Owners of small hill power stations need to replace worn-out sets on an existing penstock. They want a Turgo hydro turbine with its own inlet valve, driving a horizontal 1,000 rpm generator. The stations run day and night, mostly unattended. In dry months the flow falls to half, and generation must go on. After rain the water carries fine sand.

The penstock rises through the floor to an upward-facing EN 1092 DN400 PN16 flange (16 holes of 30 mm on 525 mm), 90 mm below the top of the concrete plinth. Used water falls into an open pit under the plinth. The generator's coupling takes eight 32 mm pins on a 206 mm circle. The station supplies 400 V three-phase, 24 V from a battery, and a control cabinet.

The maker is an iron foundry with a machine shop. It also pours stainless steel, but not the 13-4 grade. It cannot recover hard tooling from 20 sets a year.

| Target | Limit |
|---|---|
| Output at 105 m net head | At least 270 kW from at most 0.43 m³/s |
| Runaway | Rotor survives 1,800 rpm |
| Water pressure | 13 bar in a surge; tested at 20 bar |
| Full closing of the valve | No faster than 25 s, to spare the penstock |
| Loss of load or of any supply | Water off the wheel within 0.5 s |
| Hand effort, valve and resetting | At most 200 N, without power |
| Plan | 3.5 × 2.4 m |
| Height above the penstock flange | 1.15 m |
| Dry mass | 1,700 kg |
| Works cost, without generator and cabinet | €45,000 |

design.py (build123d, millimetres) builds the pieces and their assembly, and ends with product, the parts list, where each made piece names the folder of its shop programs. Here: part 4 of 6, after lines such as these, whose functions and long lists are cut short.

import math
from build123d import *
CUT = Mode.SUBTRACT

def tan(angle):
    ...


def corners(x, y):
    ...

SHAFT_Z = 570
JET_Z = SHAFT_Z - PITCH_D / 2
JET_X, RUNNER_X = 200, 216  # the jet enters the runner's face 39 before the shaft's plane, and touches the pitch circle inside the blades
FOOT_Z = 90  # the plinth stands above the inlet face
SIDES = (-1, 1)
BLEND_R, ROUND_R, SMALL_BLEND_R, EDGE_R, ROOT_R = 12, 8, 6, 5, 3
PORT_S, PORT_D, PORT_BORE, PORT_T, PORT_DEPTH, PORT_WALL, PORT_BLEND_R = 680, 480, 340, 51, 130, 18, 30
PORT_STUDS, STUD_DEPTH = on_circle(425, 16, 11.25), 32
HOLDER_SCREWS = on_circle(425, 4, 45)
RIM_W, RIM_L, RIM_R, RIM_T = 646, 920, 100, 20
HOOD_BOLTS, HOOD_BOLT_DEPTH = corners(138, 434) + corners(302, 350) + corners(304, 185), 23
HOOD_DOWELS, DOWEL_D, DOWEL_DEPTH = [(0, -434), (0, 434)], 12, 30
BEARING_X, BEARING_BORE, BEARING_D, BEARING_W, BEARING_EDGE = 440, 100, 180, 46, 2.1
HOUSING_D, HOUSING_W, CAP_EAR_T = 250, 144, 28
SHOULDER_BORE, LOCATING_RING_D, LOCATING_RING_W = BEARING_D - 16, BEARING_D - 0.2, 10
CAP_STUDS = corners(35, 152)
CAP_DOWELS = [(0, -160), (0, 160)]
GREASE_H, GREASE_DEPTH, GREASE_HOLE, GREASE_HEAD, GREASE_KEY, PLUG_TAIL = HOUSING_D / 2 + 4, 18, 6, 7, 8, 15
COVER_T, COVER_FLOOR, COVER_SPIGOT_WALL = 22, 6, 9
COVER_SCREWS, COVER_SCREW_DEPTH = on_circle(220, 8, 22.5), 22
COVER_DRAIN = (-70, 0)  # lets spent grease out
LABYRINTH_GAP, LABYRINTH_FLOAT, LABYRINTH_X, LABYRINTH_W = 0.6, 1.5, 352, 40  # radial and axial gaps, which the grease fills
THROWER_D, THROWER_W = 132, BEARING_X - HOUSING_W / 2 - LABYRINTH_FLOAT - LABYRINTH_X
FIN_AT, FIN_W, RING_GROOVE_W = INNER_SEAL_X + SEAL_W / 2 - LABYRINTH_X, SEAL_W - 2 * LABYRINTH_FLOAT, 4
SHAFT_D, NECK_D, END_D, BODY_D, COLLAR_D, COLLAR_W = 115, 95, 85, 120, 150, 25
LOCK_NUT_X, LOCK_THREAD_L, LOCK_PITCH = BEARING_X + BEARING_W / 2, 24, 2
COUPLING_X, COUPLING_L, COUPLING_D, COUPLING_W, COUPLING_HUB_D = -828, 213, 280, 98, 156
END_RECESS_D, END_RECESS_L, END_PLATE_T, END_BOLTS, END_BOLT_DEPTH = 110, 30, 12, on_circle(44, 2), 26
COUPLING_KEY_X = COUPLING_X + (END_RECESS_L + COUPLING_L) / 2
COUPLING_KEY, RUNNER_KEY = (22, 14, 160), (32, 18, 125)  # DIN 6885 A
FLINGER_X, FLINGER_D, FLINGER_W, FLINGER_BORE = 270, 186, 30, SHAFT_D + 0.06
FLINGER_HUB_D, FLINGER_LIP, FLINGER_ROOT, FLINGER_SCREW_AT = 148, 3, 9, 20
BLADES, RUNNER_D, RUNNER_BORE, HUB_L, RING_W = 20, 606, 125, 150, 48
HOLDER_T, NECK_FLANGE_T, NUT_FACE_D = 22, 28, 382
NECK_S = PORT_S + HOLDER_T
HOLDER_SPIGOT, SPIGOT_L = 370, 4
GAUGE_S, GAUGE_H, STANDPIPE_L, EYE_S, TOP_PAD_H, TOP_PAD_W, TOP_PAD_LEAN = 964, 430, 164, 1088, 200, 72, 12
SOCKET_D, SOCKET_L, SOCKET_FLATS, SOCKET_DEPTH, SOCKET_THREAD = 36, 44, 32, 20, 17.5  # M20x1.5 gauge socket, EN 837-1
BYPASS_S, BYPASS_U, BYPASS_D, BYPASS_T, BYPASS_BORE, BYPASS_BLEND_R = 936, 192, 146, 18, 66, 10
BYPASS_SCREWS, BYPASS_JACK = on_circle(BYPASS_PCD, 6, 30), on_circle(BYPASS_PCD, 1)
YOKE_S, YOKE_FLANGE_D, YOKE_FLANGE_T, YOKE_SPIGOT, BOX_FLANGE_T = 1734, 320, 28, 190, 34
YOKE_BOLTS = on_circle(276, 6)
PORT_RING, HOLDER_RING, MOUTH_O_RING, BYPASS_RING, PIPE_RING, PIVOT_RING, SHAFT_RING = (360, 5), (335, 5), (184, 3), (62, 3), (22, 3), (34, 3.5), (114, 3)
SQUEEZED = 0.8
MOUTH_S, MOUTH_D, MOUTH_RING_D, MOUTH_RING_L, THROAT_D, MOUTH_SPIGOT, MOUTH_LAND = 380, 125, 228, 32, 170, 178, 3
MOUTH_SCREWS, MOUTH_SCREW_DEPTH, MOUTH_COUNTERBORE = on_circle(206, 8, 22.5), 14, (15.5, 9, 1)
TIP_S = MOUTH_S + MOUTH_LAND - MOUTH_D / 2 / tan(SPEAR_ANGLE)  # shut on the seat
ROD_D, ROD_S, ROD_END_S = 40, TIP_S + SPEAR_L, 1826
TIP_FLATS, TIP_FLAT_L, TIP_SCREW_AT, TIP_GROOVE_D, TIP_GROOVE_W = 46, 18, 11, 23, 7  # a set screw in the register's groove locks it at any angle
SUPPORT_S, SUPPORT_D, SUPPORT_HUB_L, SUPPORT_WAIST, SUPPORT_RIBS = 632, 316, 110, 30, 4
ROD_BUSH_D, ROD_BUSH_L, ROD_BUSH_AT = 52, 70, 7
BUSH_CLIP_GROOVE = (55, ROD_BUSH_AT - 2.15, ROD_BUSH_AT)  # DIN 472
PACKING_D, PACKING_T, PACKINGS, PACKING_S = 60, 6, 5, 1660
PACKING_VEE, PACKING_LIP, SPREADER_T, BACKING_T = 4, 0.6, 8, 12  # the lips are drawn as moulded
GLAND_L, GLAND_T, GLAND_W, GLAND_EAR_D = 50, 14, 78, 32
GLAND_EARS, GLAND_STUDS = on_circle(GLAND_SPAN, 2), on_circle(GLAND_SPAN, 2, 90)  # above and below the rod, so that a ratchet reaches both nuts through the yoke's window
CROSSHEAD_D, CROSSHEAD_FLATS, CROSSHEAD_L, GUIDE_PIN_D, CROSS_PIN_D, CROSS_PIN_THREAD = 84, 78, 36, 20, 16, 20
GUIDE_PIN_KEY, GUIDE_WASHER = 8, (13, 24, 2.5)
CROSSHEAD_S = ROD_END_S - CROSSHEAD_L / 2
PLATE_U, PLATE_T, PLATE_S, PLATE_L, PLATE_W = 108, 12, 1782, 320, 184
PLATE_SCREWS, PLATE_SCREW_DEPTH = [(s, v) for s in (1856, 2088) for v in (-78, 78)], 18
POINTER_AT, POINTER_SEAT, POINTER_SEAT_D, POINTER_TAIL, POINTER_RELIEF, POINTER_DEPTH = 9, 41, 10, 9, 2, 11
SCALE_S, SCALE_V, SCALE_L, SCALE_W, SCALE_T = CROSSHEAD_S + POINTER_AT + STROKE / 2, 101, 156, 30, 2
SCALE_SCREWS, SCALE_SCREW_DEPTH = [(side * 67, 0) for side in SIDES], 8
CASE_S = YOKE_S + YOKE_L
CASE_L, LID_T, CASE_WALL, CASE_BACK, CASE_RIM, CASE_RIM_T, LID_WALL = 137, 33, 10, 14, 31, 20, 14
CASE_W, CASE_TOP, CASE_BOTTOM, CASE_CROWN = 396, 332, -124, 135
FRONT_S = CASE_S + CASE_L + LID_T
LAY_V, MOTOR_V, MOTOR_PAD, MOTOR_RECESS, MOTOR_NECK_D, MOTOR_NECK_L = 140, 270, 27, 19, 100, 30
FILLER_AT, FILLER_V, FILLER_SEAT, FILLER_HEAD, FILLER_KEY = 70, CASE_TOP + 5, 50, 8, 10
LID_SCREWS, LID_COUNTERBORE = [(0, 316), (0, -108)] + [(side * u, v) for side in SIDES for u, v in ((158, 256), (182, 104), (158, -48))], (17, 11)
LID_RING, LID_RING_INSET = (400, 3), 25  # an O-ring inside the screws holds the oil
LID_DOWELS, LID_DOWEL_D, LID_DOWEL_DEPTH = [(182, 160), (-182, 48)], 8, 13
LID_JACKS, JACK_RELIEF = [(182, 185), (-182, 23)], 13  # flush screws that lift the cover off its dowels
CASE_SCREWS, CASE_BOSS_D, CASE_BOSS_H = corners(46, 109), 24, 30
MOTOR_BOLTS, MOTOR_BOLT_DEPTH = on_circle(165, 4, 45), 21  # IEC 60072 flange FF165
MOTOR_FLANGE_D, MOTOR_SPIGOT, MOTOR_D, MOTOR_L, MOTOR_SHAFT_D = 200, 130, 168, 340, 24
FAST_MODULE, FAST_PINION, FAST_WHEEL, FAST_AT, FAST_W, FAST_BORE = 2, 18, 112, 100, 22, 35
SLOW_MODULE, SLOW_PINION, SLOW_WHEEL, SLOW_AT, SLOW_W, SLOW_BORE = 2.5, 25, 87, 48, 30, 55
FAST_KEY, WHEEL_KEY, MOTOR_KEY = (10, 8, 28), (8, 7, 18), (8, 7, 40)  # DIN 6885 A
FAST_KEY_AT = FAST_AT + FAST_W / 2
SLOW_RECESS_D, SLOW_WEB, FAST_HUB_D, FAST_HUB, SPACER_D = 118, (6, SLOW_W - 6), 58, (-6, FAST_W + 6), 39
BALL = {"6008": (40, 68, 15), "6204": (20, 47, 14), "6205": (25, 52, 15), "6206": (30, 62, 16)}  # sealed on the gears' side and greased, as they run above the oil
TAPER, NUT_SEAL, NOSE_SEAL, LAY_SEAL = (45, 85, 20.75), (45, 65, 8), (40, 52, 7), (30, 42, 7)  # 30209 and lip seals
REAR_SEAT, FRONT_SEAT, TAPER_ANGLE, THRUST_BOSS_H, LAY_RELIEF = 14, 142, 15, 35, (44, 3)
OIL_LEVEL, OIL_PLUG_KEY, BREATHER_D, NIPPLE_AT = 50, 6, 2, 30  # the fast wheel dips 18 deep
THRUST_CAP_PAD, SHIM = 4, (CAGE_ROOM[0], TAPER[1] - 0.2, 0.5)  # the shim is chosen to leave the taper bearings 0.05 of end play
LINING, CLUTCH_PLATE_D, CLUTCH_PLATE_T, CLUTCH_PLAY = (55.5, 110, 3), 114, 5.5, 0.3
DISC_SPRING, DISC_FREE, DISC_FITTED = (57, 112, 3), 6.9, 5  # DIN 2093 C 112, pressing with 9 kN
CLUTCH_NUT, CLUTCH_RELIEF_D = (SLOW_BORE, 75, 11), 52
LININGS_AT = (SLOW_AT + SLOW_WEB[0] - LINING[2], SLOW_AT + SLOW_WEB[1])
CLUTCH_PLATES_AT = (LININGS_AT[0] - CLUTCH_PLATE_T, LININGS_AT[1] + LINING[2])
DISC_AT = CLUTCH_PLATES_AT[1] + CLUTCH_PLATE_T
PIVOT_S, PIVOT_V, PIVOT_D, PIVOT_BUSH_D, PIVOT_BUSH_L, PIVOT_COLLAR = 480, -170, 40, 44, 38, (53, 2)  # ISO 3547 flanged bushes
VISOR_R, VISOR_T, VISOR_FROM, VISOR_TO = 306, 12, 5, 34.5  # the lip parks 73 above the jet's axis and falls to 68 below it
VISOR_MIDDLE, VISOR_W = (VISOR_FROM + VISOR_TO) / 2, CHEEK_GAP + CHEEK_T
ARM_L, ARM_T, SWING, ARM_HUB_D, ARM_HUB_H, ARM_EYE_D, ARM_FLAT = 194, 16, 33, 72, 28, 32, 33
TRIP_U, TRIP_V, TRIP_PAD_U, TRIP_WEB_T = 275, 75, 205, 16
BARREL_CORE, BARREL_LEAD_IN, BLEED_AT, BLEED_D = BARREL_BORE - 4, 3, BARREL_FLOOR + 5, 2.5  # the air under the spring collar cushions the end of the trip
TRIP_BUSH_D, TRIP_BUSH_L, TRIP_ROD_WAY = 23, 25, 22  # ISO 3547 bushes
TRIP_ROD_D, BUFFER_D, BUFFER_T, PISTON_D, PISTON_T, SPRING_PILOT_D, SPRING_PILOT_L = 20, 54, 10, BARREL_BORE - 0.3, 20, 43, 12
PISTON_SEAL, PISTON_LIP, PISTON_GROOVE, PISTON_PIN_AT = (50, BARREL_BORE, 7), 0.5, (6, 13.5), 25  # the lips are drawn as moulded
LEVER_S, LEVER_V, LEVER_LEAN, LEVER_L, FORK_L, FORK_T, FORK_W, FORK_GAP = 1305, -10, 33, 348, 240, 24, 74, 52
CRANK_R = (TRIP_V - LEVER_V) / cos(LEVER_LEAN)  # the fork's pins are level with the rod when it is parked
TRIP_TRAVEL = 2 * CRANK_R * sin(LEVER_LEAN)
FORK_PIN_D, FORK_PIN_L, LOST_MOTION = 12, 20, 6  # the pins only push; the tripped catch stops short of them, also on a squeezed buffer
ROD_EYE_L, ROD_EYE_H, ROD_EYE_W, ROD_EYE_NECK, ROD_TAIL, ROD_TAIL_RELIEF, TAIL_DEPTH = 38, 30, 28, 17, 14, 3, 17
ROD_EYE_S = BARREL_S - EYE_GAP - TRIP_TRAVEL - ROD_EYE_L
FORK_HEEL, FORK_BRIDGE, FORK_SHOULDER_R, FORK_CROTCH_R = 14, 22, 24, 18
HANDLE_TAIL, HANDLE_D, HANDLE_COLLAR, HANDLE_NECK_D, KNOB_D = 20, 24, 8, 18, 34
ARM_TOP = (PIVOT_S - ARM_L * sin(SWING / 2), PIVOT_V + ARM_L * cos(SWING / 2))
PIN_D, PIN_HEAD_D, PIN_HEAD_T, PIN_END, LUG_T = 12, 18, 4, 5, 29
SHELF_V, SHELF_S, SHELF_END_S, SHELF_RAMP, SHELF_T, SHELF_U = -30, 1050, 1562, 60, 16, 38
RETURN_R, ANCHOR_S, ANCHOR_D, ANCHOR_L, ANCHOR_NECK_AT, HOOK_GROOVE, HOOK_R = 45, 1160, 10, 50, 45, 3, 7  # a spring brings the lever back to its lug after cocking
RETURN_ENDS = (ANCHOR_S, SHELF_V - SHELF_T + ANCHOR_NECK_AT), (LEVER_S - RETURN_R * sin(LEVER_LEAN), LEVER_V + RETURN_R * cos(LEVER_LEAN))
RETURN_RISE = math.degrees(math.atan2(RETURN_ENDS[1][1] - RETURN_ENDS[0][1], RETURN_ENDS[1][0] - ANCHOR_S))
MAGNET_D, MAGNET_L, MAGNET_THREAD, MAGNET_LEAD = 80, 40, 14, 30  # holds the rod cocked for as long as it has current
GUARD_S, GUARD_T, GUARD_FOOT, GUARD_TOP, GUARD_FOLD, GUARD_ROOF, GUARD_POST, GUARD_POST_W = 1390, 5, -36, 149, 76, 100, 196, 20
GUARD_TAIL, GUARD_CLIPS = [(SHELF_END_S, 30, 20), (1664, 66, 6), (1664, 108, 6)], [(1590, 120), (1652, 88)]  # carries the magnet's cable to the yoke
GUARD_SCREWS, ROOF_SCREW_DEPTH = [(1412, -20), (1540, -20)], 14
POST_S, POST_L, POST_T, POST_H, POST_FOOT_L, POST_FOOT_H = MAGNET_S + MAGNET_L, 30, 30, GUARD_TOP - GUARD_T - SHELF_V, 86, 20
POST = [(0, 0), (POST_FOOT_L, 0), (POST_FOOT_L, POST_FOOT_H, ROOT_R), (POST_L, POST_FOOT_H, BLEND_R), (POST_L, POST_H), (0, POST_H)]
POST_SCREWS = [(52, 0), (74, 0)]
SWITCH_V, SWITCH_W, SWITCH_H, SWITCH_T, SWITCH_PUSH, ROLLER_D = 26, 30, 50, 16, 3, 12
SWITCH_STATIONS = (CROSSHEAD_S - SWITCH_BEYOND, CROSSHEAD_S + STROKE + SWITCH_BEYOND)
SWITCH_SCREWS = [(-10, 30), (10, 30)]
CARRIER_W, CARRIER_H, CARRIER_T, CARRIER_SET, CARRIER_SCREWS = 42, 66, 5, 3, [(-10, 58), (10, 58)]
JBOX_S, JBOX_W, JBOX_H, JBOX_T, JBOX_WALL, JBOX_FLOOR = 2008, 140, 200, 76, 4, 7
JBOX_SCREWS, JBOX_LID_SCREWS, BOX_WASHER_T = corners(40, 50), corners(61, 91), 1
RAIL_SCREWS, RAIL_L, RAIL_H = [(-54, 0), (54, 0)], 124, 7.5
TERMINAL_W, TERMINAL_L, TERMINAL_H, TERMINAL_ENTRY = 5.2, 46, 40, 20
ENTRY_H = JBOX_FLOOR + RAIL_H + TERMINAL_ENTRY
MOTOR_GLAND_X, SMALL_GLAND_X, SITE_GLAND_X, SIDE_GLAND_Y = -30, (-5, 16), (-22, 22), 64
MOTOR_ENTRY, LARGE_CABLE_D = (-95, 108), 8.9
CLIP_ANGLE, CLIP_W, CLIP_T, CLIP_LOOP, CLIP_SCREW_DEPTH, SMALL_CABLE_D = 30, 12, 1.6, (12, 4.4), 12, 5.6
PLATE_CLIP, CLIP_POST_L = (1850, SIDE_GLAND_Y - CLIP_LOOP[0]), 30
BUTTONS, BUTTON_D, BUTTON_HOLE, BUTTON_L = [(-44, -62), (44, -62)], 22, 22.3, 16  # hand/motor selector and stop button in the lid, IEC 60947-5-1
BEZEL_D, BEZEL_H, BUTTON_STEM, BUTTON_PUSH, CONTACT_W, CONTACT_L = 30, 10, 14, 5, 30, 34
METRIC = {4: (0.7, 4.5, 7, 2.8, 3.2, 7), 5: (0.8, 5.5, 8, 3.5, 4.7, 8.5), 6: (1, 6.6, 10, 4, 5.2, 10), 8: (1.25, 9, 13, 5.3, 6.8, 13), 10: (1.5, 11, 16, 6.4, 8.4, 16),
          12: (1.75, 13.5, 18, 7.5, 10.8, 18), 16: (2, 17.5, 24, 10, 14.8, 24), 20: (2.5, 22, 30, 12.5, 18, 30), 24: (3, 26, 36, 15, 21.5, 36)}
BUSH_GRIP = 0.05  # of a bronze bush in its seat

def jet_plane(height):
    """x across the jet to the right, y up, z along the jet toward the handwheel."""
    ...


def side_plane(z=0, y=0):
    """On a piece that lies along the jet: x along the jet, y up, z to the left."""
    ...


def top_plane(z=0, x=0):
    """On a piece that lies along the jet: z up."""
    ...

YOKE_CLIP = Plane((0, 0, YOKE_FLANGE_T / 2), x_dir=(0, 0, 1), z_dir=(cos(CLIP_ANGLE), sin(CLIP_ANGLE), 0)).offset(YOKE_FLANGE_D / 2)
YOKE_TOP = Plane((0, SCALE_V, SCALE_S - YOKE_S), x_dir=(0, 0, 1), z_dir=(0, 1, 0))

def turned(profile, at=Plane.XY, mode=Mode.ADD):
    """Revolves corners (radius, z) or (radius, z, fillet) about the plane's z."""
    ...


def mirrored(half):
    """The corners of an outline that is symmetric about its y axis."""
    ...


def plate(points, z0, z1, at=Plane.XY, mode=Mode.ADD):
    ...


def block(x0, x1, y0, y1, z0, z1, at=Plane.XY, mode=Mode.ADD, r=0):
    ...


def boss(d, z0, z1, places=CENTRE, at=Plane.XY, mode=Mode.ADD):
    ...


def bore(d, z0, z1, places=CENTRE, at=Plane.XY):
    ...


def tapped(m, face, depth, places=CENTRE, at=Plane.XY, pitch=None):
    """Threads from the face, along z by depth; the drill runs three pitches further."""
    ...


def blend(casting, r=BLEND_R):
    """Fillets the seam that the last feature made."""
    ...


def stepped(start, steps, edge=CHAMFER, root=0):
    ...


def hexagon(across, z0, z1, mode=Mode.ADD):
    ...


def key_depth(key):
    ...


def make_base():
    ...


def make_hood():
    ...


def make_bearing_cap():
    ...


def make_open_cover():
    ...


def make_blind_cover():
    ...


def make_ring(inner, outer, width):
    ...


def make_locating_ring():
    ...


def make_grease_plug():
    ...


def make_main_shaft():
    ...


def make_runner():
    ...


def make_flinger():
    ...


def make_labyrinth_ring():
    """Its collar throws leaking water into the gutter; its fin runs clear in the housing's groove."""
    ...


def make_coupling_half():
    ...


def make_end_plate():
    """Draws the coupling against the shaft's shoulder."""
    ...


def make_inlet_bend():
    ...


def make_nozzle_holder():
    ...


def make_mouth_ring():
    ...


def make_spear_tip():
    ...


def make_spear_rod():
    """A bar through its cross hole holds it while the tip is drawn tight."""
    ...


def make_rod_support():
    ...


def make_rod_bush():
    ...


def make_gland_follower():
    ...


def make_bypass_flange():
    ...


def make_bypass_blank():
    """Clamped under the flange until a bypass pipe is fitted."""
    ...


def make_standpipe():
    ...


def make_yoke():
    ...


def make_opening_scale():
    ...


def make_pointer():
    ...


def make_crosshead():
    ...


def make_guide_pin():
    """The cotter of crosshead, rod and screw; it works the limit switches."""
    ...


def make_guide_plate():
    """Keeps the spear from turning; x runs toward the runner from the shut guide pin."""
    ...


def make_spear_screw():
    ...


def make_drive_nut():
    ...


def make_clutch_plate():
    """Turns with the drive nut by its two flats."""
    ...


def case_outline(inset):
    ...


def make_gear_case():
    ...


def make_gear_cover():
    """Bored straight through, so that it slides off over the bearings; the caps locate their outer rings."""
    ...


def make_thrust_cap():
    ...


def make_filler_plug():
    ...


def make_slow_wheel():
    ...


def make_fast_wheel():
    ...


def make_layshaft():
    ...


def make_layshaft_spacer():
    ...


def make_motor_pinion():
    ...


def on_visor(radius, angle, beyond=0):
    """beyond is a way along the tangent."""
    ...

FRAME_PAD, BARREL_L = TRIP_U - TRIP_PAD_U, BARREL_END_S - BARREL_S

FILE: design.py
def make_magnet_post():
    """x runs along the jet from the magnet's back, y up from the shelf."""
    with BuildPart() as post:
        plate(POST, -POST_T / 2, POST_T / 2)
        bore(METRIC[8][1], 0, POST_L, [(TRIP_V - SHELF_V, 0)], Plane.YZ)
        bore(METRIC[10][1], 0, POST_FOOT_H, POST_SCREWS, top_plane())
        tapped(8, POST_H, -ROOF_SCREW_DEPTH, at=top_plane(x=POST_L / 2))
    return post.part


def fork_outline():
    """Seen along the piece's x."""
    half = [(FORK_L, FORK_W / 2, FORK_SHOULDER_R), (-FORK_HEEL, FORK_W / 2), (-FORK_HEEL, FORK_GAP / 2), (FORK_L - FORK_BRIDGE, FORK_GAP / 2, FORK_CROTCH_R)]
    return half + [(y, -z, *radius) for y, z, *radius in half[::-1]]


def make_lever_fork():
    with BuildPart() as fork:
        plate(fork_outline(), -FORK_T / 2, FORK_T / 2, Plane.YZ)
        fillet(fork.edges().filter_by(Axis.Z).group_by(Axis.Y)[0], FORK_T / 2 - 1)
        bore(PIN_D, -FORK_W / 2, FORK_W / 2, [(0, 0), (0, RETURN_R)])
        bore(FORK_PIN_D, -FORK_W / 2, FORK_W / 2, [(0, CRANK_R)])
        bore(12, FORK_L - FORK_BRIDGE, FORK_L, at=top_plane())
    return fork.part


def make_lever_handle():
    with BuildPart() as handle:
        turned([(0, -HANDLE_TAIL), (5, -HANDLE_TAIL), (6, 1 - HANDLE_TAIL), (6, -ROD_TAIL_RELIEF), (4.7, -ROD_TAIL_RELIEF), (4.7, 0),
                (HANDLE_D / 2, 0), (HANDLE_D / 2, HANDLE_COLLAR), (HANDLE_NECK_D / 2, LEVER_L - FORK_L), (0, LEVER_L - FORK_L)])
        with Locations((0, 0, LEVER_L - FORK_L)):
            Sphere(KNOB_D / 2)
        blend(handle, ROOT_R)
    return handle.part


def guard_outline(top):
    """The upright sheet, with its folded part drawn on to the height top; the notch relieves the bend."""
    fold, notch = GUARD_S + GUARD_FOLD, GUARD_TOP - 2 * GUARD_T - 2
    return [(GUARD_S, GUARD_FOOT, 4), (SHELF_END_S, GUARD_FOOT, 4), *GUARD_TAIL, (SHELF_END_S, notch), (SHELF_END_S, top), (fold, top), (fold, notch), (fold - 6, notch),
            (GUARD_S + GUARD_POST_W + 4, notch + 14), (GUARD_S + GUARD_POST_W, GUARD_POST, EDGE_R), (GUARD_S, GUARD_POST, EDGE_R)]


def make_trip_guard():
    """Plate between the bend and the magnet, folded over the post as a roof for its cable; it lies along the jet from its own edge."""
    top, under = GUARD_TOP - 2 * GUARD_T - 1, GUARD_TOP - GUARD_T
    with BuildPart() as guard:
        plate(guard_outline(top), 0, GUARD_T, side_plane(-GUARD_S))
        plate([(0, top), (0, under, GUARD_T), (GUARD_ROOF, under), (GUARD_ROOF, GUARD_TOP), (-GUARD_T, GUARD_TOP, 2 * GUARD_T), (-GUARD_T, top)], GUARD_FOLD, SHELF_END_S - GUARD_S)
        bore(METRIC[6][1], 0, GUARD_T, GUARD_SCREWS + GUARD_CLIPS, side_plane(-GUARD_S))
        bore(METRIC[8][1], under, GUARD_TOP, at=top_plane(POST_S + POST_L / 2 - GUARD_S, FRAME_PAD))
    return guard.part


# ---------------------------------------------------------------- bought parts

def hex_head(m, height):
    across = METRIC[m][2]
    hexagon(across, 0, height)
    turned([(0, 0), (0.58 * across, 0), (0.58 * across, height - 0.06 * across), (across / 2 - 0.1, height), (0, height)], mode=Mode.INTERSECT)


def make_bolt(m, length):
    with BuildPart() as bolt:
        hex_head(m, METRIC[m][3])
        boss(m, -length, 0)
    return bolt.part


def make_nut(m, height=None):
    height = height or METRIC[m][4]
    with BuildPart() as nut:
        hex_head(m, height)
        bore(m, 0, height)
    return nut.part


def make_nylon_nut(m):
    across, height = METRIC[m][2], METRIC[m][4]
    with BuildPart() as nut:
        hex_head(m, height)
        turned([(0, height), (0.47 * across, height), (0.47 * across, 1.34 * height, m / 8), (0, 1.34 * height)])
        bore(m, 0, 2 * height)
    return nut.part


def make_cap_screw(m, length):
    with BuildPart() as screw:
        stepped(-length, [(m, 0), (METRIC[m][5], m)], m / 12)
        hexagon(0.8 * m, 0.45 * m, m, CUT)
    return screw.part


def make_pan_screw(m, length):
    height = 0.775 * m
    with BuildPart() as screw:
        turned([(0, -length), (m / 2, -length), (m / 2, 0), (m, 0), (m, height, 0.45 * m), (0, height)])
        with BuildSketch(Plane.XY.offset(height)):
            for turn in (0, 90):
                Rectangle(m, m / 5, rotation=turn)
        extrude(amount=-m / 2, mode=CUT)
    return screw.part


def make_stud(m, length):
    with BuildPart() as stud:
        stepped(-length, [(m, 0)], 0.6)
    return stud.part


def make_set_screw(m, length):
    with BuildPart() as screw:
        stepped(-length, [(m, 0)], 0.6)
        hexagon(m / 2, -m / 2, 0, CUT)
    return screw.part


def make_bleed_screw():
    with BuildPart() as screw:
        add(make_bolt(6, 8))
        bore(BLEED_D, -8, METRIC[6][3])
    return screw.part


def make_oil_plug():
    with BuildPart() as plug:
        stepped(-10, [(12, 0)])
        hexagon(OIL_PLUG_KEY, -5, 0, CUT)
    return plug.part


def make_grease_nipple():
    with BuildPart() as nipple:
        turned([(0, -5.5), (3, -5.5), (3, 3), (2.2, 4), (2.2, 6), (3.5, 7.5, 1), (2, 10), (0, 10)])
        hexagon(7, 0, 3)
    return nipple.part


def make_disc_spring():
    inner, outer, thickness = DISC_SPRING
    with BuildPart() as spring:
        turned([(inner / 2, DISC_FITTED - thickness), (outer / 2 - 1, 0), (outer / 2, 0), (outer / 2, thickness), (inner / 2 + 1, DISC_FITTED), (inner / 2, DISC_FITTED)])
    return spring.part


def make_trip_bush():  # its bore is drawn as pressed in
    return make_ring(TRIP_ROD_D, TRIP_BUSH_D + BUSH_GRIP, TRIP_BUSH_L)


def make_pivot_bush():  # its bore is drawn as pressed in
    with BuildPart() as bush:
        stepped(-PIVOT_BUSH_L, [(PIVOT_BUSH_D + BUSH_GRIP, 0), PIVOT_COLLAR], 0.6)
        bore(PIVOT_D + 0.03, -PIVOT_BUSH_L, PIVOT_COLLAR[1])
    return bush.part


def make_dowel(d, length):
    with BuildPart() as dowel:
        stepped(0, [(d, length)], d / 10)
    return dowel.part


def make_grooved_pin(d, length):  # the ridges beside its three grooves are drawn as an oversize
    return make_dowel(d + 0.04, length)


def make_spring_anchor():  # DIN 1469 C
    with BuildPart() as pin:
        stepped(0, [(ANCHOR_D + 0.04, ANCHOR_NECK_AT - HOOK_GROOVE / 2), (ANCHOR_D - 3, ANCHOR_NECK_AT + HOOK_GROOVE / 2), (ANCHOR_D, ANCHOR_L)])
    return pin.part


def make_draw_dowel():
    """A dowel with a threaded end, drawn by its nut."""
    with BuildPart() as dowel:
        stepped(-48, [(12.02, 0), (10, 17)])
    return dowel.part


def make_key(key):
    with BuildPart() as bar:
        with BuildSketch(Plane.YZ):
            SlotOverall(key[2], key[0], rotation=90)
        extrude(amount=key[1])
    return bar.part


def make_e_clip():
    with BuildPart() as clip:
        boss(18.5, 0, 1.1)
        bore(9, 0, 1.1)
        block(0, 10, -3.8, 3.8, 0, 1.1, mode=CUT)
    return clip.part


def make_circlip(inner, outer, gap):
    with BuildPart() as clip:
        add(make_ring(inner, outer, 2))
        block(-outer, 0, -gap / 2, gap / 2, 0, 2, mode=CUT)
    return clip.part


def make_o_ring(inner, cord):
    with BuildPart() as ring:
        Torus((inner + cord) / 2, cord / 2)
    return ring.part


def make_lid_ring():
    middle = case_outline(LID_RING_INSET).wire()
    with BuildPart() as ring:
        with BuildSketch(Plane(middle @ 0, z_dir=middle % 0)):
            Circle(LID_RING[1] / 2)
        sweep(path=middle)
    return ring.part


def make_lip_seal(shaft, outer, width):
    with BuildPart() as seal:
        turned([(outer / 2, 0), (outer / 2, width), (shaft / 2 + 1, width), (shaft / 2, 3), (shaft / 2, 1.5), (shaft / 2 + 2, 1.5), (shaft / 2 + 2.5, width - 2), (outer / 2 - 2, width - 2), (outer / 2 - 2, 0)])
    return seal.part


def make_piston_seal():
    """A U-ring, open toward z = 0: it holds the air on the trip, and lets it by while the lever is cocked."""
    inner, outer, width = PISTON_SEAL[0] / 2, PISTON_SEAL[1] / 2, PISTON_SEAL[2]
    with BuildPart() as seal:
        turned([(inner - PISTON_LIP, 0), (inner + 1, 0), ((inner + outer) / 2, width - 3), (outer - 1, 0), (outer + PISTON_LIP, 0), (outer - 0.3, width), (inner, width)])
    return seal.part

def vee(z, out):
    """The corners of a packing's V face, whose edges lie at z and stand out so far into rod and bore."""
    edge = z - out * PACKING_VEE * 4 / (PACKING_D - ROD_D)
    return [(ROD_D / 2 - out, edge), ((ROD_D + PACKING_D) / 4, z + PACKING_VEE), (PACKING_D / 2 + out, edge)]


def make_packing_ring():
    """The water spreads its lips."""
    with BuildPart() as ring:
        turned(vee(0, PACKING_LIP) + vee(PACKING_T, 0)[::-1])
    return ring.part


def make_packing_adaptor(vee_at, back):
    face = vee(vee_at, -0.2)
    with BuildPart() as ring:
        turned([*face, (face[2][0], back), (face[0][0], back)])
    return ring.part


def bearing_parting(size):
    return size[0] + 0.32 * (size[1] - size[0])


def ball_track(size, play, mode):
    """Where the balls run in the inner ring's groove."""
    if size in BALL.values():
        with Locations((0, 0, size[2] / 2)):
            Torus(bearing_parting(size) / 2 + 1.5, 2.5 + play, mode=mode)


def raceway(size, play):
    """Between the rings; that of a taper bearing widens toward z."""
    middle, flare = bearing_parting(size) / 2 + play, size[2] / 2 * tan(TAPER_ANGLE) * (size == TAPER)
    return [(middle - flare, 0), (middle + flare, size[2])]


def make_inner_ring(size):
    with BuildPart() as ring:
        turned([(size[0] / 2, 0), *raceway(size, 0), (size[0] / 2, size[2])])
        ball_track(size, 0.05, CUT)
        if size[0] == BEARING_BORE:
            chamfer(ring.edges().filter_by(GeomType.CIRCLE).group_by(SortBy.RADIUS)[0], BEARING_EDGE)
    return ring.part


def make_outer_ring(size):
    with BuildPart() as ring:
        turned([(size[1] / 2, 0), *raceway(size, 0.05), (size[1] / 2, size[2])])
        ball_track(size, 0, Mode.ADD)
    return ring.part


def make_lock_nut(thread, outer, width):
    with BuildPart() as nut:
        stepped(0, [(outer, width)], 2)
        bore(thread, 0, width)
        with PolarLocations(outer / 2, 4, 45):
            Box(10, 12, 3 * width, mode=CUT)
    return nut.part


def make_eye_bolt():
    with BuildPart() as eye:
        turned([(0, -30), (10, -30), (10, 0), (20, 0), (20, 5), (12, 14), (0, 14)])
        with Locations(Plane.XZ * Pos(0, 36)):
            Torus(28, 8)
    return eye.part


def pan_head(d, at):
    """The head of a unit's own screw."""
    turned([(0, -1), (d / 2, -1), (d / 2, d / 3, d / 4), (0, d / 3)], at)
    block(-d, d, -d / 14, d / 14, d / 6, d, at, CUT)


def round_about(radius, z, angles, at=Plane.XY):
    """Planes that look out from a cylinder."""
    return [Plane(at.location * Rot(0, 0, angle) * Pos(radius, 0, z) * Rot(0, 90, 0)) for angle in angles]


def make_gauge():
    """Its dial looks along -x."""
    dial = Plane((0, 0, GAUGE_H - TOP_PAD_H - STANDPIPE_L), x_dir=(0, -1, 0), z_dir=(-1, 0, 0))
    with BuildPart() as gauge:
        turned([(0, -44), (47, -44, 5), (47, 4), (49, 4), (49, 22, 3), (45, 22), (45, 10), (0, 10)], dial)
        for tick in range(17):
            block(34, 42, -0.6, 0.6, 9.5, 10, Plane(dial.location * Rot(0, 0, 225 - tick * 270 / 16)), CUT)
        plate([(-10, -2.5), (33, -0.5), (33, 0.5), (-10, 2.5)], 10, 12, Plane(dial.location * Rot(0, 0, 225)))
        boss(10, 10, 14, at=dial)
        for seat in round_about(47, -28, (-40, 90, 220), dial) + [Plane(dial.location * Pos(x, -20, 10)) for x in (-11, 11)]:
            pan_head(6, seat)
        bore(16, 0, 30)
    return gauge.part


def make_gauge_stem():
    with BuildPart() as stem:
        boss(17, -18, -15)
        boss(20, -15, 2)
        block(-11, 11, -11, 11, 2, 17, r=2)
        boss(16, 17, 30)
        bore(4, -18, 20)
    return stem.part


def make_gauge_glass():
    with BuildPart() as glass:
        boss(90, 0, 3)
    return glass.part


def make_motor():
    """IEC 90L, flange FF165; z = 0 is the flange's face."""
    cowl, radius = 112 - MOTOR_L, MOTOR_D / 2
    with BuildPart() as motor:
        with BuildSketch(Plane.XY.offset(cowl - 10)):
            Circle(68)
            with PolarLocations(73, 32, 5.625):
                Rectangle(16, 5)
        extrude(amount=-cowl - 12)
        bore(30, -62, -12, MOTOR_BOLTS)
        turned([(0, cowl - 24), (radius - 2, cowl - 24), (radius - 2, cowl - 10), (68, cowl - 10), (68, -12), (MOTOR_FLANGE_D / 2, -12, 2), (MOTOR_FLANGE_D / 2, 0), (MOTOR_SPIGOT / 2 - 0.02, 0), (MOTOR_SPIGOT / 2 - 0.02, 3.5), (0, 3.5)])
        block(-42, 42, -155, -65, 56, 130, Plane.YZ, r=8)  # terminal box
        block(-36, 38, -151, -69, 86, 126, Plane.YZ, CUT)
        block(-44, 44, -157, -63, 126, 132, Plane.YZ, r=10)
        for y, z in corners(35, 38):
            pan_head(9, Plane((132, y, z - 110), z_dir=(1, 0, 0)))
        bore(16, -42, -36, at=top_plane(*MOTOR_ENTRY))
        bore(METRIC[10][1] + 1, -12, 0, MOTOR_BOLTS)
        bore(25.1, -232, 4)
        bore(85, -190.1, -69.9)
    return motor.part


def make_motor_cowl():
    radius = MOTOR_D / 2
    with BuildPart() as cowl:
        turned([(0, 0), (radius, 0, 26), (radius, 112), (radius - 2, 112), (radius - 2, 2, 24), (0, 2)])
        with BuildSketch():
            with Locations(*[(x, y) for x in range(-48, 49, 12) for y in range(-48, 49, 12) if 10 < math.hypot(x, y) < 54]):
                Rectangle(8, 8)
        extrude(amount=2, mode=CUT)
        for seat in round_about(radius, 98, (90, 210, 330)):
            pan_head(9, seat)
    return cowl.part


def make_motor_shaft():
    with BuildPart() as shaft:
        stepped(-230, [(25, -190), (84, -70), (25, 0), (MOTOR_SHAFT_D, 50)])
        with Locations((MOTOR_SHAFT_D / 2 - 4, 0, 27)):
            add(make_key(MOTOR_KEY))
    return shaft.part


def make_holding_magnet():
    """z = 0 is the face of its poles, between which the winding is potted."""
    with BuildPart() as magnet:
        stepped(0, [(MAGNET_D, MAGNET_L)])
        add(make_ring(36, MAGNET_D - 10, 0.5), mode=CUT)
        tapped(8, MAGNET_L, -MAGNET_THREAD)
    return magnet.part


def make_limit_switch():
    with BuildPart() as switch:
        block(-SWITCH_W / 2, SWITCH_W / 2, 0, SWITCH_H, 0, SWITCH_T, r=2)
        bore(10.1, 0, 20, at=top_plane(SWITCH_T / 2))
        bore(METRIC[4][1], 0, SWITCH_T, SWITCH_SCREWS)
    return switch.part


def make_switch_plunger():
    with BuildPart() as plunger:
        boss(10, 4, 34)
        boss(ROLLER_D, -2, 2, [(0, ROLLER_D / 2)], Plane.YZ)
    return plunger.part


def make_junction_box():
    half_w, half_h = JBOX_W / 2, JBOX_H / 2
    with BuildPart() as box:
        block(-half_w, half_w, -half_h, half_h, 0, JBOX_T, r=8)
        block(JBOX_WALL - half_w, half_w - JBOX_WALL, JBOX_WALL - half_h, half_h - JBOX_WALL, JBOX_FLOOR, JBOX_T, mode=CUT, r=6)
        boss(14, 0, JBOX_T, JBOX_LID_SCREWS)
        tapped(5, JBOX_T, -14, JBOX_LID_SCREWS)
        bore(METRIC[6][1], 0, JBOX_FLOOR, JBOX_SCREWS)
        bore(4, 1.5, JBOX_FLOOR, RAIL_SCREWS)
        bore(16, half_h - JBOX_WALL, half_h, [(MOTOR_GLAND_X, 0)], top_plane(ENTRY_H))
        bore(12, half_h - JBOX_WALL, half_h, [(x, 0) for x in SMALL_GLAND_X], top_plane(ENTRY_H))
        bore(12, half_w - JBOX_WALL, half_w, [(SIDE_GLAND_Y, ENTRY_H)], Plane.YZ)
        bore(16, -half_h, JBOX_WALL - half_h, [(x, 0) for x in SITE_GLAND_X], top_plane(ENTRY_H))
    return box.part


def make_junction_lid():
    with BuildPart() as lid:
        block(-JBOX_W / 2, JBOX_W / 2, -JBOX_H / 2, JBOX_H / 2, 0, JBOX_WALL, r=8)
        bore(METRIC[5][1], 0, JBOX_WALL, JBOX_LID_SCREWS)
        bore(BUTTON_HOLE, 0, JBOX_WALL, BUTTONS)
    return lid.part


def make_button_head():
    with BuildPart() as head:
        stepped(-BUTTON_L, [(BUTTON_D, 0), (BEZEL_D, BEZEL_H)])
        bore(BUTTON_STEM + 0.2, -2 * BUTTON_PUSH, BEZEL_H)
    return head.part


def make_stop_knob():
    under = BEZEL_H + BUTTON_PUSH
    with BuildPart() as knob:
        turned([(0, -BUTTON_PUSH), (BUTTON_STEM / 2, -BUTTON_PUSH), (BUTTON_STEM / 2, under), (20, under), (20, under + 14, 8), (0, under + 14)])
    return knob.part


def make_selector_knob():
    with BuildPart() as knob:
        stepped(-BUTTON_PUSH, [(BUTTON_STEM, BEZEL_H), (BEZEL_D - 2, BEZEL_H + 4)])
        block(-4, 4, -12, 12, BEZEL_H + 4, BEZEL_H + 18, r=3)
        bore(6, -4, 4, [(0, BEZEL_H + 11)], Plane.YZ)
    return knob.part


def make_contact_block():
    half = CONTACT_W / 2
    with BuildPart() as contact:
        boss(BEZEL_D - 2, -6, 0)
        block(-half, half, -half, half, -CONTACT_L, -6, r=2)
        bore(BUTTON_D, -BUTTON_L, 0)
    return contact.part


def make_rail():  # EN 60715, 35 x 7.5
    half = [(13.5, 0), (13.5, RAIL_H - 1), (17.5, RAIL_H - 1), (17.5, RAIL_H), (12.5, RAIL_H), (12.5, 1)]
    with BuildPart() as rail:
        plate(mirrored(half), -RAIL_L / 2, RAIL_L / 2, Plane.YZ)
        bore(METRIC[4][1], 0, 1, RAIL_SCREWS)
    return rail.part


def make_terminal():  # its foot clips on the EN 60715 rail
    half = [(17.6, 0), (17.6, -1.1), (16.5, -1.1), (17.6, -4), (TERMINAL_L / 2, -4), (TERMINAL_L / 2, 28), (12, TERMINAL_H)]
    with BuildPart() as terminal:
        plate(mirrored(half), -TERMINAL_W / 2, TERMINAL_W / 2, Plane.YZ)
        bore(4, TERMINAL_H - 8, TERMINAL_H, [(0, -8), (0, 8)])
        for side in SIDES:
            bore(4, side * 12, side * TERMINAL_L / 2, at=top_plane(TERMINAL_ENTRY))
    return terminal.part


def make_cable_clip():  # DIN 3016
    with BuildPart() as clip:
        block(-CLIP_W / 2, CLIP_W / 2, -CLIP_W / 2, CLIP_LOOP[0], 0, CLIP_T)
        boss(2 * CLIP_LOOP[1], -CLIP_W / 2, CLIP_W / 2, [CLIP_LOOP], Plane.YZ)
        bore(SMALL_CABLE_D, -CLIP_W / 2, CLIP_W / 2, [CLIP_LOOP], Plane.YZ)
        bore(METRIC[6][1], 0, CLIP_T)
    return clip.part


def make_cable_gland(thread, cable):
    across, height = thread + 3, 13 + 0.75 * thread
    with BuildPart() as gland:
        turned([(0, -8), (thread / 2, -8), (thread / 2, 5.5), (0.555 * across, 5.5), (0.555 * across, height, 4), (0, height)])
        hexagon(across, 0, 3.5)
        bore(cable, -8, height)
    return gland.part


# ---------------------------------------------------------------- places

JET = jet_plane(JET_Z)
OUT, IN, RIGHT, LEFT = (list(way) for way in (JET.z_dir, -JET.z_dir, JET.x_dir, -JET.x_dir))
UP, DOWN, FREE_END, DRIVE_END = [0, 0, 1], [0, 0, -1], [1, 0, 0], [-1, 0, 0]
OVER = Rot(180, 0, 0)


def at(s, v=0, u=0, turn=0):
    """Station s, v above the jet and u to its right, with z along the jet."""
    return JET.location * Pos(u, v, s) * Rot(0, 0, turn)


def across(s, v, u, turn=0):
    return at(s, v, u) * Rot(0, 90, 0) * Rot(0, 0, turn)


def leftward(s, v, u):
    return at(s, v, u) * side_plane().location


def upright(s, v, u=0):
    return at(s, v, u) * top_plane().location


def on_shaft(x, side=1):
    return Plane((side * x, 0, SHAFT_Z), x_dir=(0, 0, 1), z_dir=(side, 0, 0)).location


def seated(d, key):
    return Pos(d / 2 - key_depth(key), 0, 0)


def sunk(ring):
    return SQUEEZED * ring[1] / 2


def lever_angle(travel):
    """From its lug, when it has pushed the trip rod so far."""
    return LEVER_LEAN + math.degrees(math.asin((travel + LOST_MOTION - TRIP_TRAVEL / 2) / CRANK_R))


def spot(place):
    return [round(value, 3) for value in place.position]


if __name__ == "__main__":
    MAIN = (BEARING_BORE, BEARING_D, BEARING_W)
    MOTOR_S, MOTOR_TURN = CASE_S - MOTOR_PAD, 90 + 180 / FAST_PINION
    GLAND_S = PACKING_S + SPREADER_T + PACKINGS * PACKING_T + BACKING_T
    FLANGE_S = NECK_S + NECK_FLANGE_T
    PLATE_FACE = PLATE_U + PLATE_T
    SWITCH_U = PLATE_FACE + CARRIER_T + SWITCH_T / 2

    split_line = Pos(0, 0, SHAFT_Z)
    caps = [Pos(side * BEARING_X, 0, SHAFT_Z) * Rot(0, 0, 90 - 90 * side) for side in SIDES]
    covers = [on_shaft(BEARING_X + HOUSING_W / 2, side) for side in SIDES]
    end_plate = on_shaft(-COUPLING_X - END_RECESS_L, -1)
    visor = across(PIVOT_S, PIVOT_V, 0, -SWING)
    blade = visor * Pos(*on_visor(VISOR_R, VISOR_MIDDLE)) * Rot(0, 0, -VISOR_MIDDLE)
    arm = across(PIVOT_S, PIVOT_V, TRIP_U, -SWING)
    lever = across(LEVER_S, LEVER_V, TRIP_U, -LEVER_LEAN)
    link_pins = [across(s, v, TRIP_U + LUG_T / 2, -90) * OVER for s, v in (ARM_TOP, (ROD_EYE_S, TRIP_V))]
    lever_pins = [across(s, v, TRIP_U + FORK_W / 2, -90) * OVER for s, v in ((LEVER_S, LEVER_V), RETURN_ENDS[1])]
    return_spring = at(*RETURN_ENDS[0], TRIP_U) * Rot(-RETURN_RISE, 0, 0) * Pos(0, 0, HOOK_R)
    thrust_bearings = [at(CASE_S + REAR_SEAT), at(CASE_S + FRONT_SEAT + TAPER[2]) * OVER]
    gauge = upright(GAUGE_S, TOP_PAD_H + STANDPIPE_L)
    bypass = leftward(BYPASS_S, 0, -BYPASS_U)
    yoke_top = at(YOKE_S) * YOKE_TOP.location
    carriers = [across(s, SWITCH_V, PLATE_FACE) for s in SWITCH_STATIONS]
    carrier_screws = [carrier * Pos(x, y, CARRIER_T) for carrier in carriers for x, y in CARRIER_SCREWS]
    jbox = across(JBOX_S, 0, PLATE_FACE)
    buttons = [jbox * Pos(x, y, JBOX_T + JBOX_WALL) for x, y in BUTTONS]
    clips = [*[across(s, v, TRIP_PAD_U, 180) for s, v in GUARD_CLIPS], at(YOKE_S) * YOKE_CLIP.location, across(*PLATE_CLIP, PLATE_FACE + CLIP_POST_L)]
    motor_gland = upright(MOTOR_S + MOTOR_ENTRY[0], MOTOR_V - 42, MOTOR_ENTRY[1]) * OVER
    large_glands = [motor_gland, upright(JBOX_S - MOTOR_GLAND_X, JBOX_H / 2, PLATE_FACE + ENTRY_H), *[upright(JBOX_S - x, -JBOX_H / 2, PLATE_FACE + ENTRY_H) * OVER for x in SITE_GLAND_X]]
    small_glands = [upright(JBOX_S - x, JBOX_H / 2, PLATE_FACE + ENTRY_H) for x in SMALL_GLAND_X] + [at(JBOX_S - JBOX_W / 2, SIDE_GLAND_Y, PLATE_FACE + ENTRY_H) * OVER]

    def spread(piece, places):
        return [place * piece for place in places]

    def pattern(piece, origin, places, z=0):
        return [origin * Pos(x, y, z) * piece for x, y in places]

    cap_studs = [cap * Pos(x, y, CAP_EAR_T) for cap in caps for x, y in CAP_STUDS]
    nut_20, washer_20 = make_nut(20), make_ring(21, 37, 3)
    dowels = [cap * Pos(x, y, CAP_EAR_T) for cap in caps for x, y in CAP_DOWELS] + [split_line * Pos(x, y, RIM_T) for x, y in HOOD_DOWELS]

    assembly = Compound(children=[
        Pos(0, 0, FOOT_Z) * make_base(),  # Base-1
        split_line * make_hood(),  # Hood-1
        *pattern(make_bolt(16, 40), split_line, HOOD_BOLTS, RIM_T),  # Hood bolt
        *spread(make_bearing_cap(), caps),  # Bearing cap
        *spread(make_stud(20, 85), [place * Pos(0, 0, 28) for place in cap_studs]),  # Cap stud
        *spread(washer_20, cap_studs),  # Cap washer
        *spread(nut_20, [place * Pos(0, 0, 3) for place in cap_studs]),  # Cap nut
        *spread(make_draw_dowel(), dowels),  # Draw dowel
        *spread(make_nut(10), dowels),  # Dowel nut
        *spread(make_grease_plug(), [cap * Pos(0, 0, GREASE_H) for cap in caps]),  # Grease plug
        covers[0] * make_open_cover(),  # Open cover-1
        covers[1] * make_blind_cover(),  # Blind cover-1
        *spread(make_bolt(10, 40), [cover * Pos(x, y, COVER_T) for cover in covers for x, y in COVER_SCREWS]),  # Cover bolt
        *spread(make_set_screw(10, 12), [cover * Pos(*COVER_DRAIN, COVER_T) for cover in covers]),  # Drain screw
        *spread(make_labyrinth_ring(), [on_shaft(LABYRINTH_X, side) for side in SIDES]),  # Labyrinth ring
        *spread(make_o_ring(*SHAFT_RING), [on_shaft(LABYRINTH_X + FIN_AT, side) for side in SIDES]),  # Labyrinth O-ring
        *spread(make_set_screw(6, 8), [Pos(side * (LABYRINTH_X + THROWER_W / 2), 0, SHAFT_Z + SHAFT_D / 2 + 8) for side in SIDES]),  # Labyrinth screw
        *spread(make_locating_ring(), [on_shaft(BEARING_X - BEARING_W / 2 - LOCATING_RING_W, side) for side in SIDES]),  # Locating ring
        on_shaft(BEARING_X - BEARING_W / 2, -1) * make_outer_ring(MAIN),  # Fixed bearing outer-1
        on_shaft(BEARING_X - BEARING_W / 2, -1) * make_inner_ring(MAIN),  # Fixed bearing inner-1
        on_shaft(BEARING_X - BEARING_W / 2) * make_outer_ring(MAIN),  # Free bearing outer-1
        on_shaft(BEARING_X - BEARING_W / 2) * make_inner_ring(MAIN),  # Free bearing inner-1
        *spread(make_lock_nut(BEARING_BORE, 130, 18), [on_shaft(LOCK_NUT_X, side) for side in SIDES]),  # Bearing lock nut

        on_shaft(0) * make_main_shaft(),  # Main shaft-1
        on_shaft(RUNNER_X) * make_runner(),  # Runner-1
        on_shaft(RUNNER_X - HUB_L / 2) * seated(RUNNER_BORE, RUNNER_KEY) * make_key(RUNNER_KEY),  # Runner key-1
        on_shaft(RUNNER_X) * make_lock_nut(120, 155, 20),  # Runner lock nut-1
        *spread(make_flinger(), [on_shaft(FLINGER_X, side) for side in SIDES]),  # Flinger
        *spread(make_set_screw(8, 16), [Pos(side * (FLINGER_X + FLINGER_SCREW_AT), 0, SHAFT_Z + SHAFT_D / 2 + 16) for side in SIDES]),  # Flinger screw
        on_shaft(COUPLING_X) * make_coupling_half(),  # Coupling half-1
        on_shaft(COUPLING_KEY_X) * seated(END_D, COUPLING_KEY) * make_key(COUPLING_KEY),  # Coupling key-1
        end_plate * make_end_plate(),  # End plate-1
        *pattern(make_bolt(12, 35), end_plate, END_BOLTS, END_PLATE_T),  # End plate bolt

        at(NECK_S) * make_inlet_bend(),  # Inlet bend-1
        at(PORT_S) * make_nozzle_holder(),  # Nozzle holder-1
        at(NECK_S + SPIGOT_L - sunk(HOLDER_RING)) * make_o_ring(*HOLDER_RING),  # Holder O-ring-1
        at(PORT_S + sunk(PORT_RING)) * make_o_ring(*PORT_RING),  # Port O-ring-1
        *pattern(make_bolt(10, 45), at(FLANGE_S), HOLDER_SCREWS),  # Holder bolt
        *pattern(make_stud(20, 105), at(FLANGE_S), PORT_STUDS, 27),  # Port stud
        *pattern(washer_20, at(FLANGE_S), PORT_STUDS),  # Port washer
        *pattern(nut_20, at(FLANGE_S), PORT_STUDS, 3),  # Port nut
        at(MOUTH_S) * make_mouth_ring(),  # Mouth ring-1
        at(MOUTH_S + MOUTH_RING_L + sunk(MOUTH_O_RING)) * make_o_ring(*MOUTH_O_RING),  # Mouth O-ring-1
        *pattern(make_cap_screw(8, 35), at(MOUTH_S + MOUTH_COUNTERBORE[1]) * OVER, MOUTH_SCREWS),  # Mouth screw
        at(TIP_S) * make_spear_tip(),  # Spear tip-1
        across(ROD_S - TIP_SCREW_AT, 0, TIP_GROOVE_D / 2 + 10) * make_set_screw(6, 10),  # Tip screw-1
        at(ROD_S) * make_spear_rod(),  # Spear rod-1
        at(SUPPORT_S) * make_rod_support(),  # Rod support-1
        *spread(make_rod_bush(), [at(SUPPORT_S + ROD_BUSH_AT), at(PACKING_S - ROD_BUSH_L)]),  # Rod bush
        at(SUPPORT_S + BUSH_CLIP_GROOVE[1] + 0.1) * make_circlip(46, BUSH_CLIP_GROOVE[0], 14),  # Bush circlip-1
        at(PACKING_S) * make_packing_adaptor(SPREADER_T, 0),  # Spreader ring-1
        *spread(make_packing_ring(), [at(PACKING_S + SPREADER_T + k * PACKING_T) for k in range(PACKINGS)]),  # Packing ring
        at(GLAND_S - BACKING_T) * make_packing_adaptor(0, BACKING_T),  # Backing ring-1
        at(GLAND_S, turn=90) * make_gland_follower(),  # Gland follower-1
        *pattern(make_stud(12, 60), at(YOKE_S), GLAND_STUDS, 42),  # Gland stud
        *pattern(make_nylon_nut(12), at(GLAND_S), GLAND_STUDS, GLAND_L),  # Gland nut
        bypass * make_bypass_flange(),  # Bypass flange-1
        bypass * make_bypass_blank(),  # Bypass blank-1
        bypass * Pos(0, 0, sunk(BYPASS_RING)) * make_o_ring(*BYPASS_RING),  # Bypass O-ring-1
        *pattern(make_bolt(10, 35), bypass, BYPASS_SCREWS, BYPASS_T),  # Bypass bolt
        upright(GAUGE_S, TOP_PAD_H) * make_standpipe(),  # Standpipe-1
        upright(GAUGE_S, TOP_PAD_H - sunk(PIPE_RING)) * make_o_ring(*PIPE_RING),  # Standpipe O-ring-1
        gauge * Pos(0, 0, -SOCKET_DEPTH) * make_ring(6.5, 17, 2),  # Gauge washer-1
        gauge * make_gauge(),  # Pressure gauge-1
        gauge * make_gauge_stem(),  # Gauge stem-1
        leftward(GAUGE_S, GAUGE_H, -17) * make_gauge_glass(),  # Gauge glass-1
        upright(EYE_S, TOP_PAD_H) * Rot(0, 0, -30) * make_eye_bolt(),  # Eye bolt-1

        at(YOKE_S) * make_yoke(),  # Yoke-1
        *pattern(make_bolt(20, 60), at(YOKE_S), YOKE_BOLTS, YOKE_FLANGE_T),  # Yoke bolt
        at(CROSSHEAD_S) * make_crosshead(),  # Crosshead-1
        across(CROSSHEAD_S, 0, CROSSHEAD_FLATS / 2) * make_guide_pin(),  # Guide pin-1
        leftward(CROSSHEAD_S, 0, -CROSSHEAD_FLATS / 2) * make_ring(*GUIDE_WASHER),  # Guide pin washer-1
        leftward(CROSSHEAD_S, 0, -CROSSHEAD_FLATS / 2 - GUIDE_WASHER[2]) * make_nylon_nut(12),  # Guide pin nut-1
        across(CROSSHEAD_S, 0, PLATE_U) * make_guide_plate(),  # Guide plate-1
        *spread(make_cap_screw(10, 25), [across(s, v, PLATE_FACE) for s, v in PLATE_SCREWS]),  # Plate screw
        yoke_top * make_opening_scale(),  # Opening scale-1
        *pattern(make_pan_screw(4, 8), yoke_top, SCALE_SCREWS, SCALE_T),  # Scale screw
        upright(CROSSHEAD_S + POINTER_AT, POINTER_SEAT) * make_pointer(),  # Pointer-1
        at(ROD_END_S) * make_spear_screw(),  # Spear screw-1
        at(CASE_S) * make_gear_case(),  # Gear case-1
        *pattern(make_cap_screw(12, 40), at(CASE_S - 20) * OVER, CASE_SCREWS),  # Case screw
        at(CASE_S + CASE_L + sunk(LID_RING)) * make_lid_ring(),  # Gear cover O-ring-1
        at(CASE_S + CASE_L) * make_gear_cover(),  # Gear cover-1
        *pattern(make_cap_screw(10, 40), at(FRONT_S - LID_COUNTERBORE[1]), LID_SCREWS),  # Gear cover screw
        *pattern(make_set_screw(8, 30), at(FRONT_S), LID_JACKS),  # Jacking screw
        *pattern(make_dowel(LID_DOWEL_D, 24), at(CASE_S + CASE_L - 12), LID_DOWELS),  # Gear cover dowel
        upright(CASE_S + FILLER_AT, FILLER_V) * make_filler_plug(),  # Filler plug-1
        *spread(make_oil_plug(), [across(CASE_S + FILLER_AT, OIL_LEVEL, CASE_W / 2), upright(CASE_S + FILLER_AT, CASE_BOTTOM) * OVER]),  # Oil plug
        at(CASE_S, turn=90) * make_drive_nut(),  # Drive nut-1
        at(CASE_S + 10) * OVER * make_lip_seal(*NUT_SEAL),  # Nut seal-1
        *spread(make_outer_ring(TAPER), thrust_bearings),  # Thrust bearing outer
        *spread(make_inner_ring(TAPER), thrust_bearings),  # Thrust bearing inner
        at(CASE_S + SLOW_AT, turn=90) * make_slow_wheel(),  # Slow wheel-1
        *spread(make_ring(*LINING), [at(CASE_S + z) for z in LININGS_AT]),  # Clutch lining
        *spread(make_clutch_plate(), [at(CASE_S + z, turn=90) for z in CLUTCH_PLATES_AT]),  # Clutch plate
        at(CASE_S + DISC_AT) * make_disc_spring(),  # Disc spring-1
        at(CASE_S + DISC_AT + DISC_FITTED) * make_lock_nut(*CLUTCH_NUT),  # Clutch nut-1
        at(CASE_S, LAY_V, turn=90) * make_layshaft(),  # Layshaft-1
        at(CASE_S + FAST_AT, LAY_V, turn=90) * make_fast_wheel(),  # Fast wheel-1
        at(CASE_S + FAST_KEY_AT, LAY_V, turn=90) * seated(FAST_BORE, FAST_KEY) * make_key(FAST_KEY),  # Fast wheel key-1

        at(CASE_S + FAST_AT + FAST_HUB[1], LAY_V) * make_layshaft_spacer(),  # Layshaft spacer-1
        at(CASE_S + REAR_SEAT, LAY_V) * make_outer_ring(BALL["6205"]),  # Bearing 6205 outer-1
        at(CASE_S + REAR_SEAT, LAY_V) * make_inner_ring(BALL["6205"]),  # Bearing 6205 inner-1
        at(CASE_S + FRONT_SEAT, LAY_V) * make_outer_ring(BALL["6206"]),  # Bearing 6206 outer-1
        at(CASE_S + FRONT_SEAT, LAY_V) * make_inner_ring(BALL["6206"]),  # Bearing 6206 inner-1
        at(CASE_S, MOTOR_V, turn=MOTOR_TURN) * make_motor_pinion(),  # Motor pinion-1
        at(CASE_S + REAR_SEAT, MOTOR_V) * make_outer_ring(BALL["6008"]),  # Bearing 6008 outer-1
        at(CASE_S + REAR_SEAT, MOTOR_V) * make_inner_ring(BALL["6008"]),  # Bearing 6008 inner-1
        at(CASE_S + FRONT_SEAT, MOTOR_V) * make_outer_ring(BALL["6204"]),  # Bearing 6204 outer-1
        at(CASE_S + FRONT_SEAT, MOTOR_V) * make_inner_ring(BALL["6204"]),  # Bearing 6204 inner-1
        at(CASE_S + FRONT_SEAT + TAPER[2]) * make_ring(*SHIM),  # Thrust shim-1
        at(FRONT_S) * make_thrust_cap(),  # Thrust cap-1
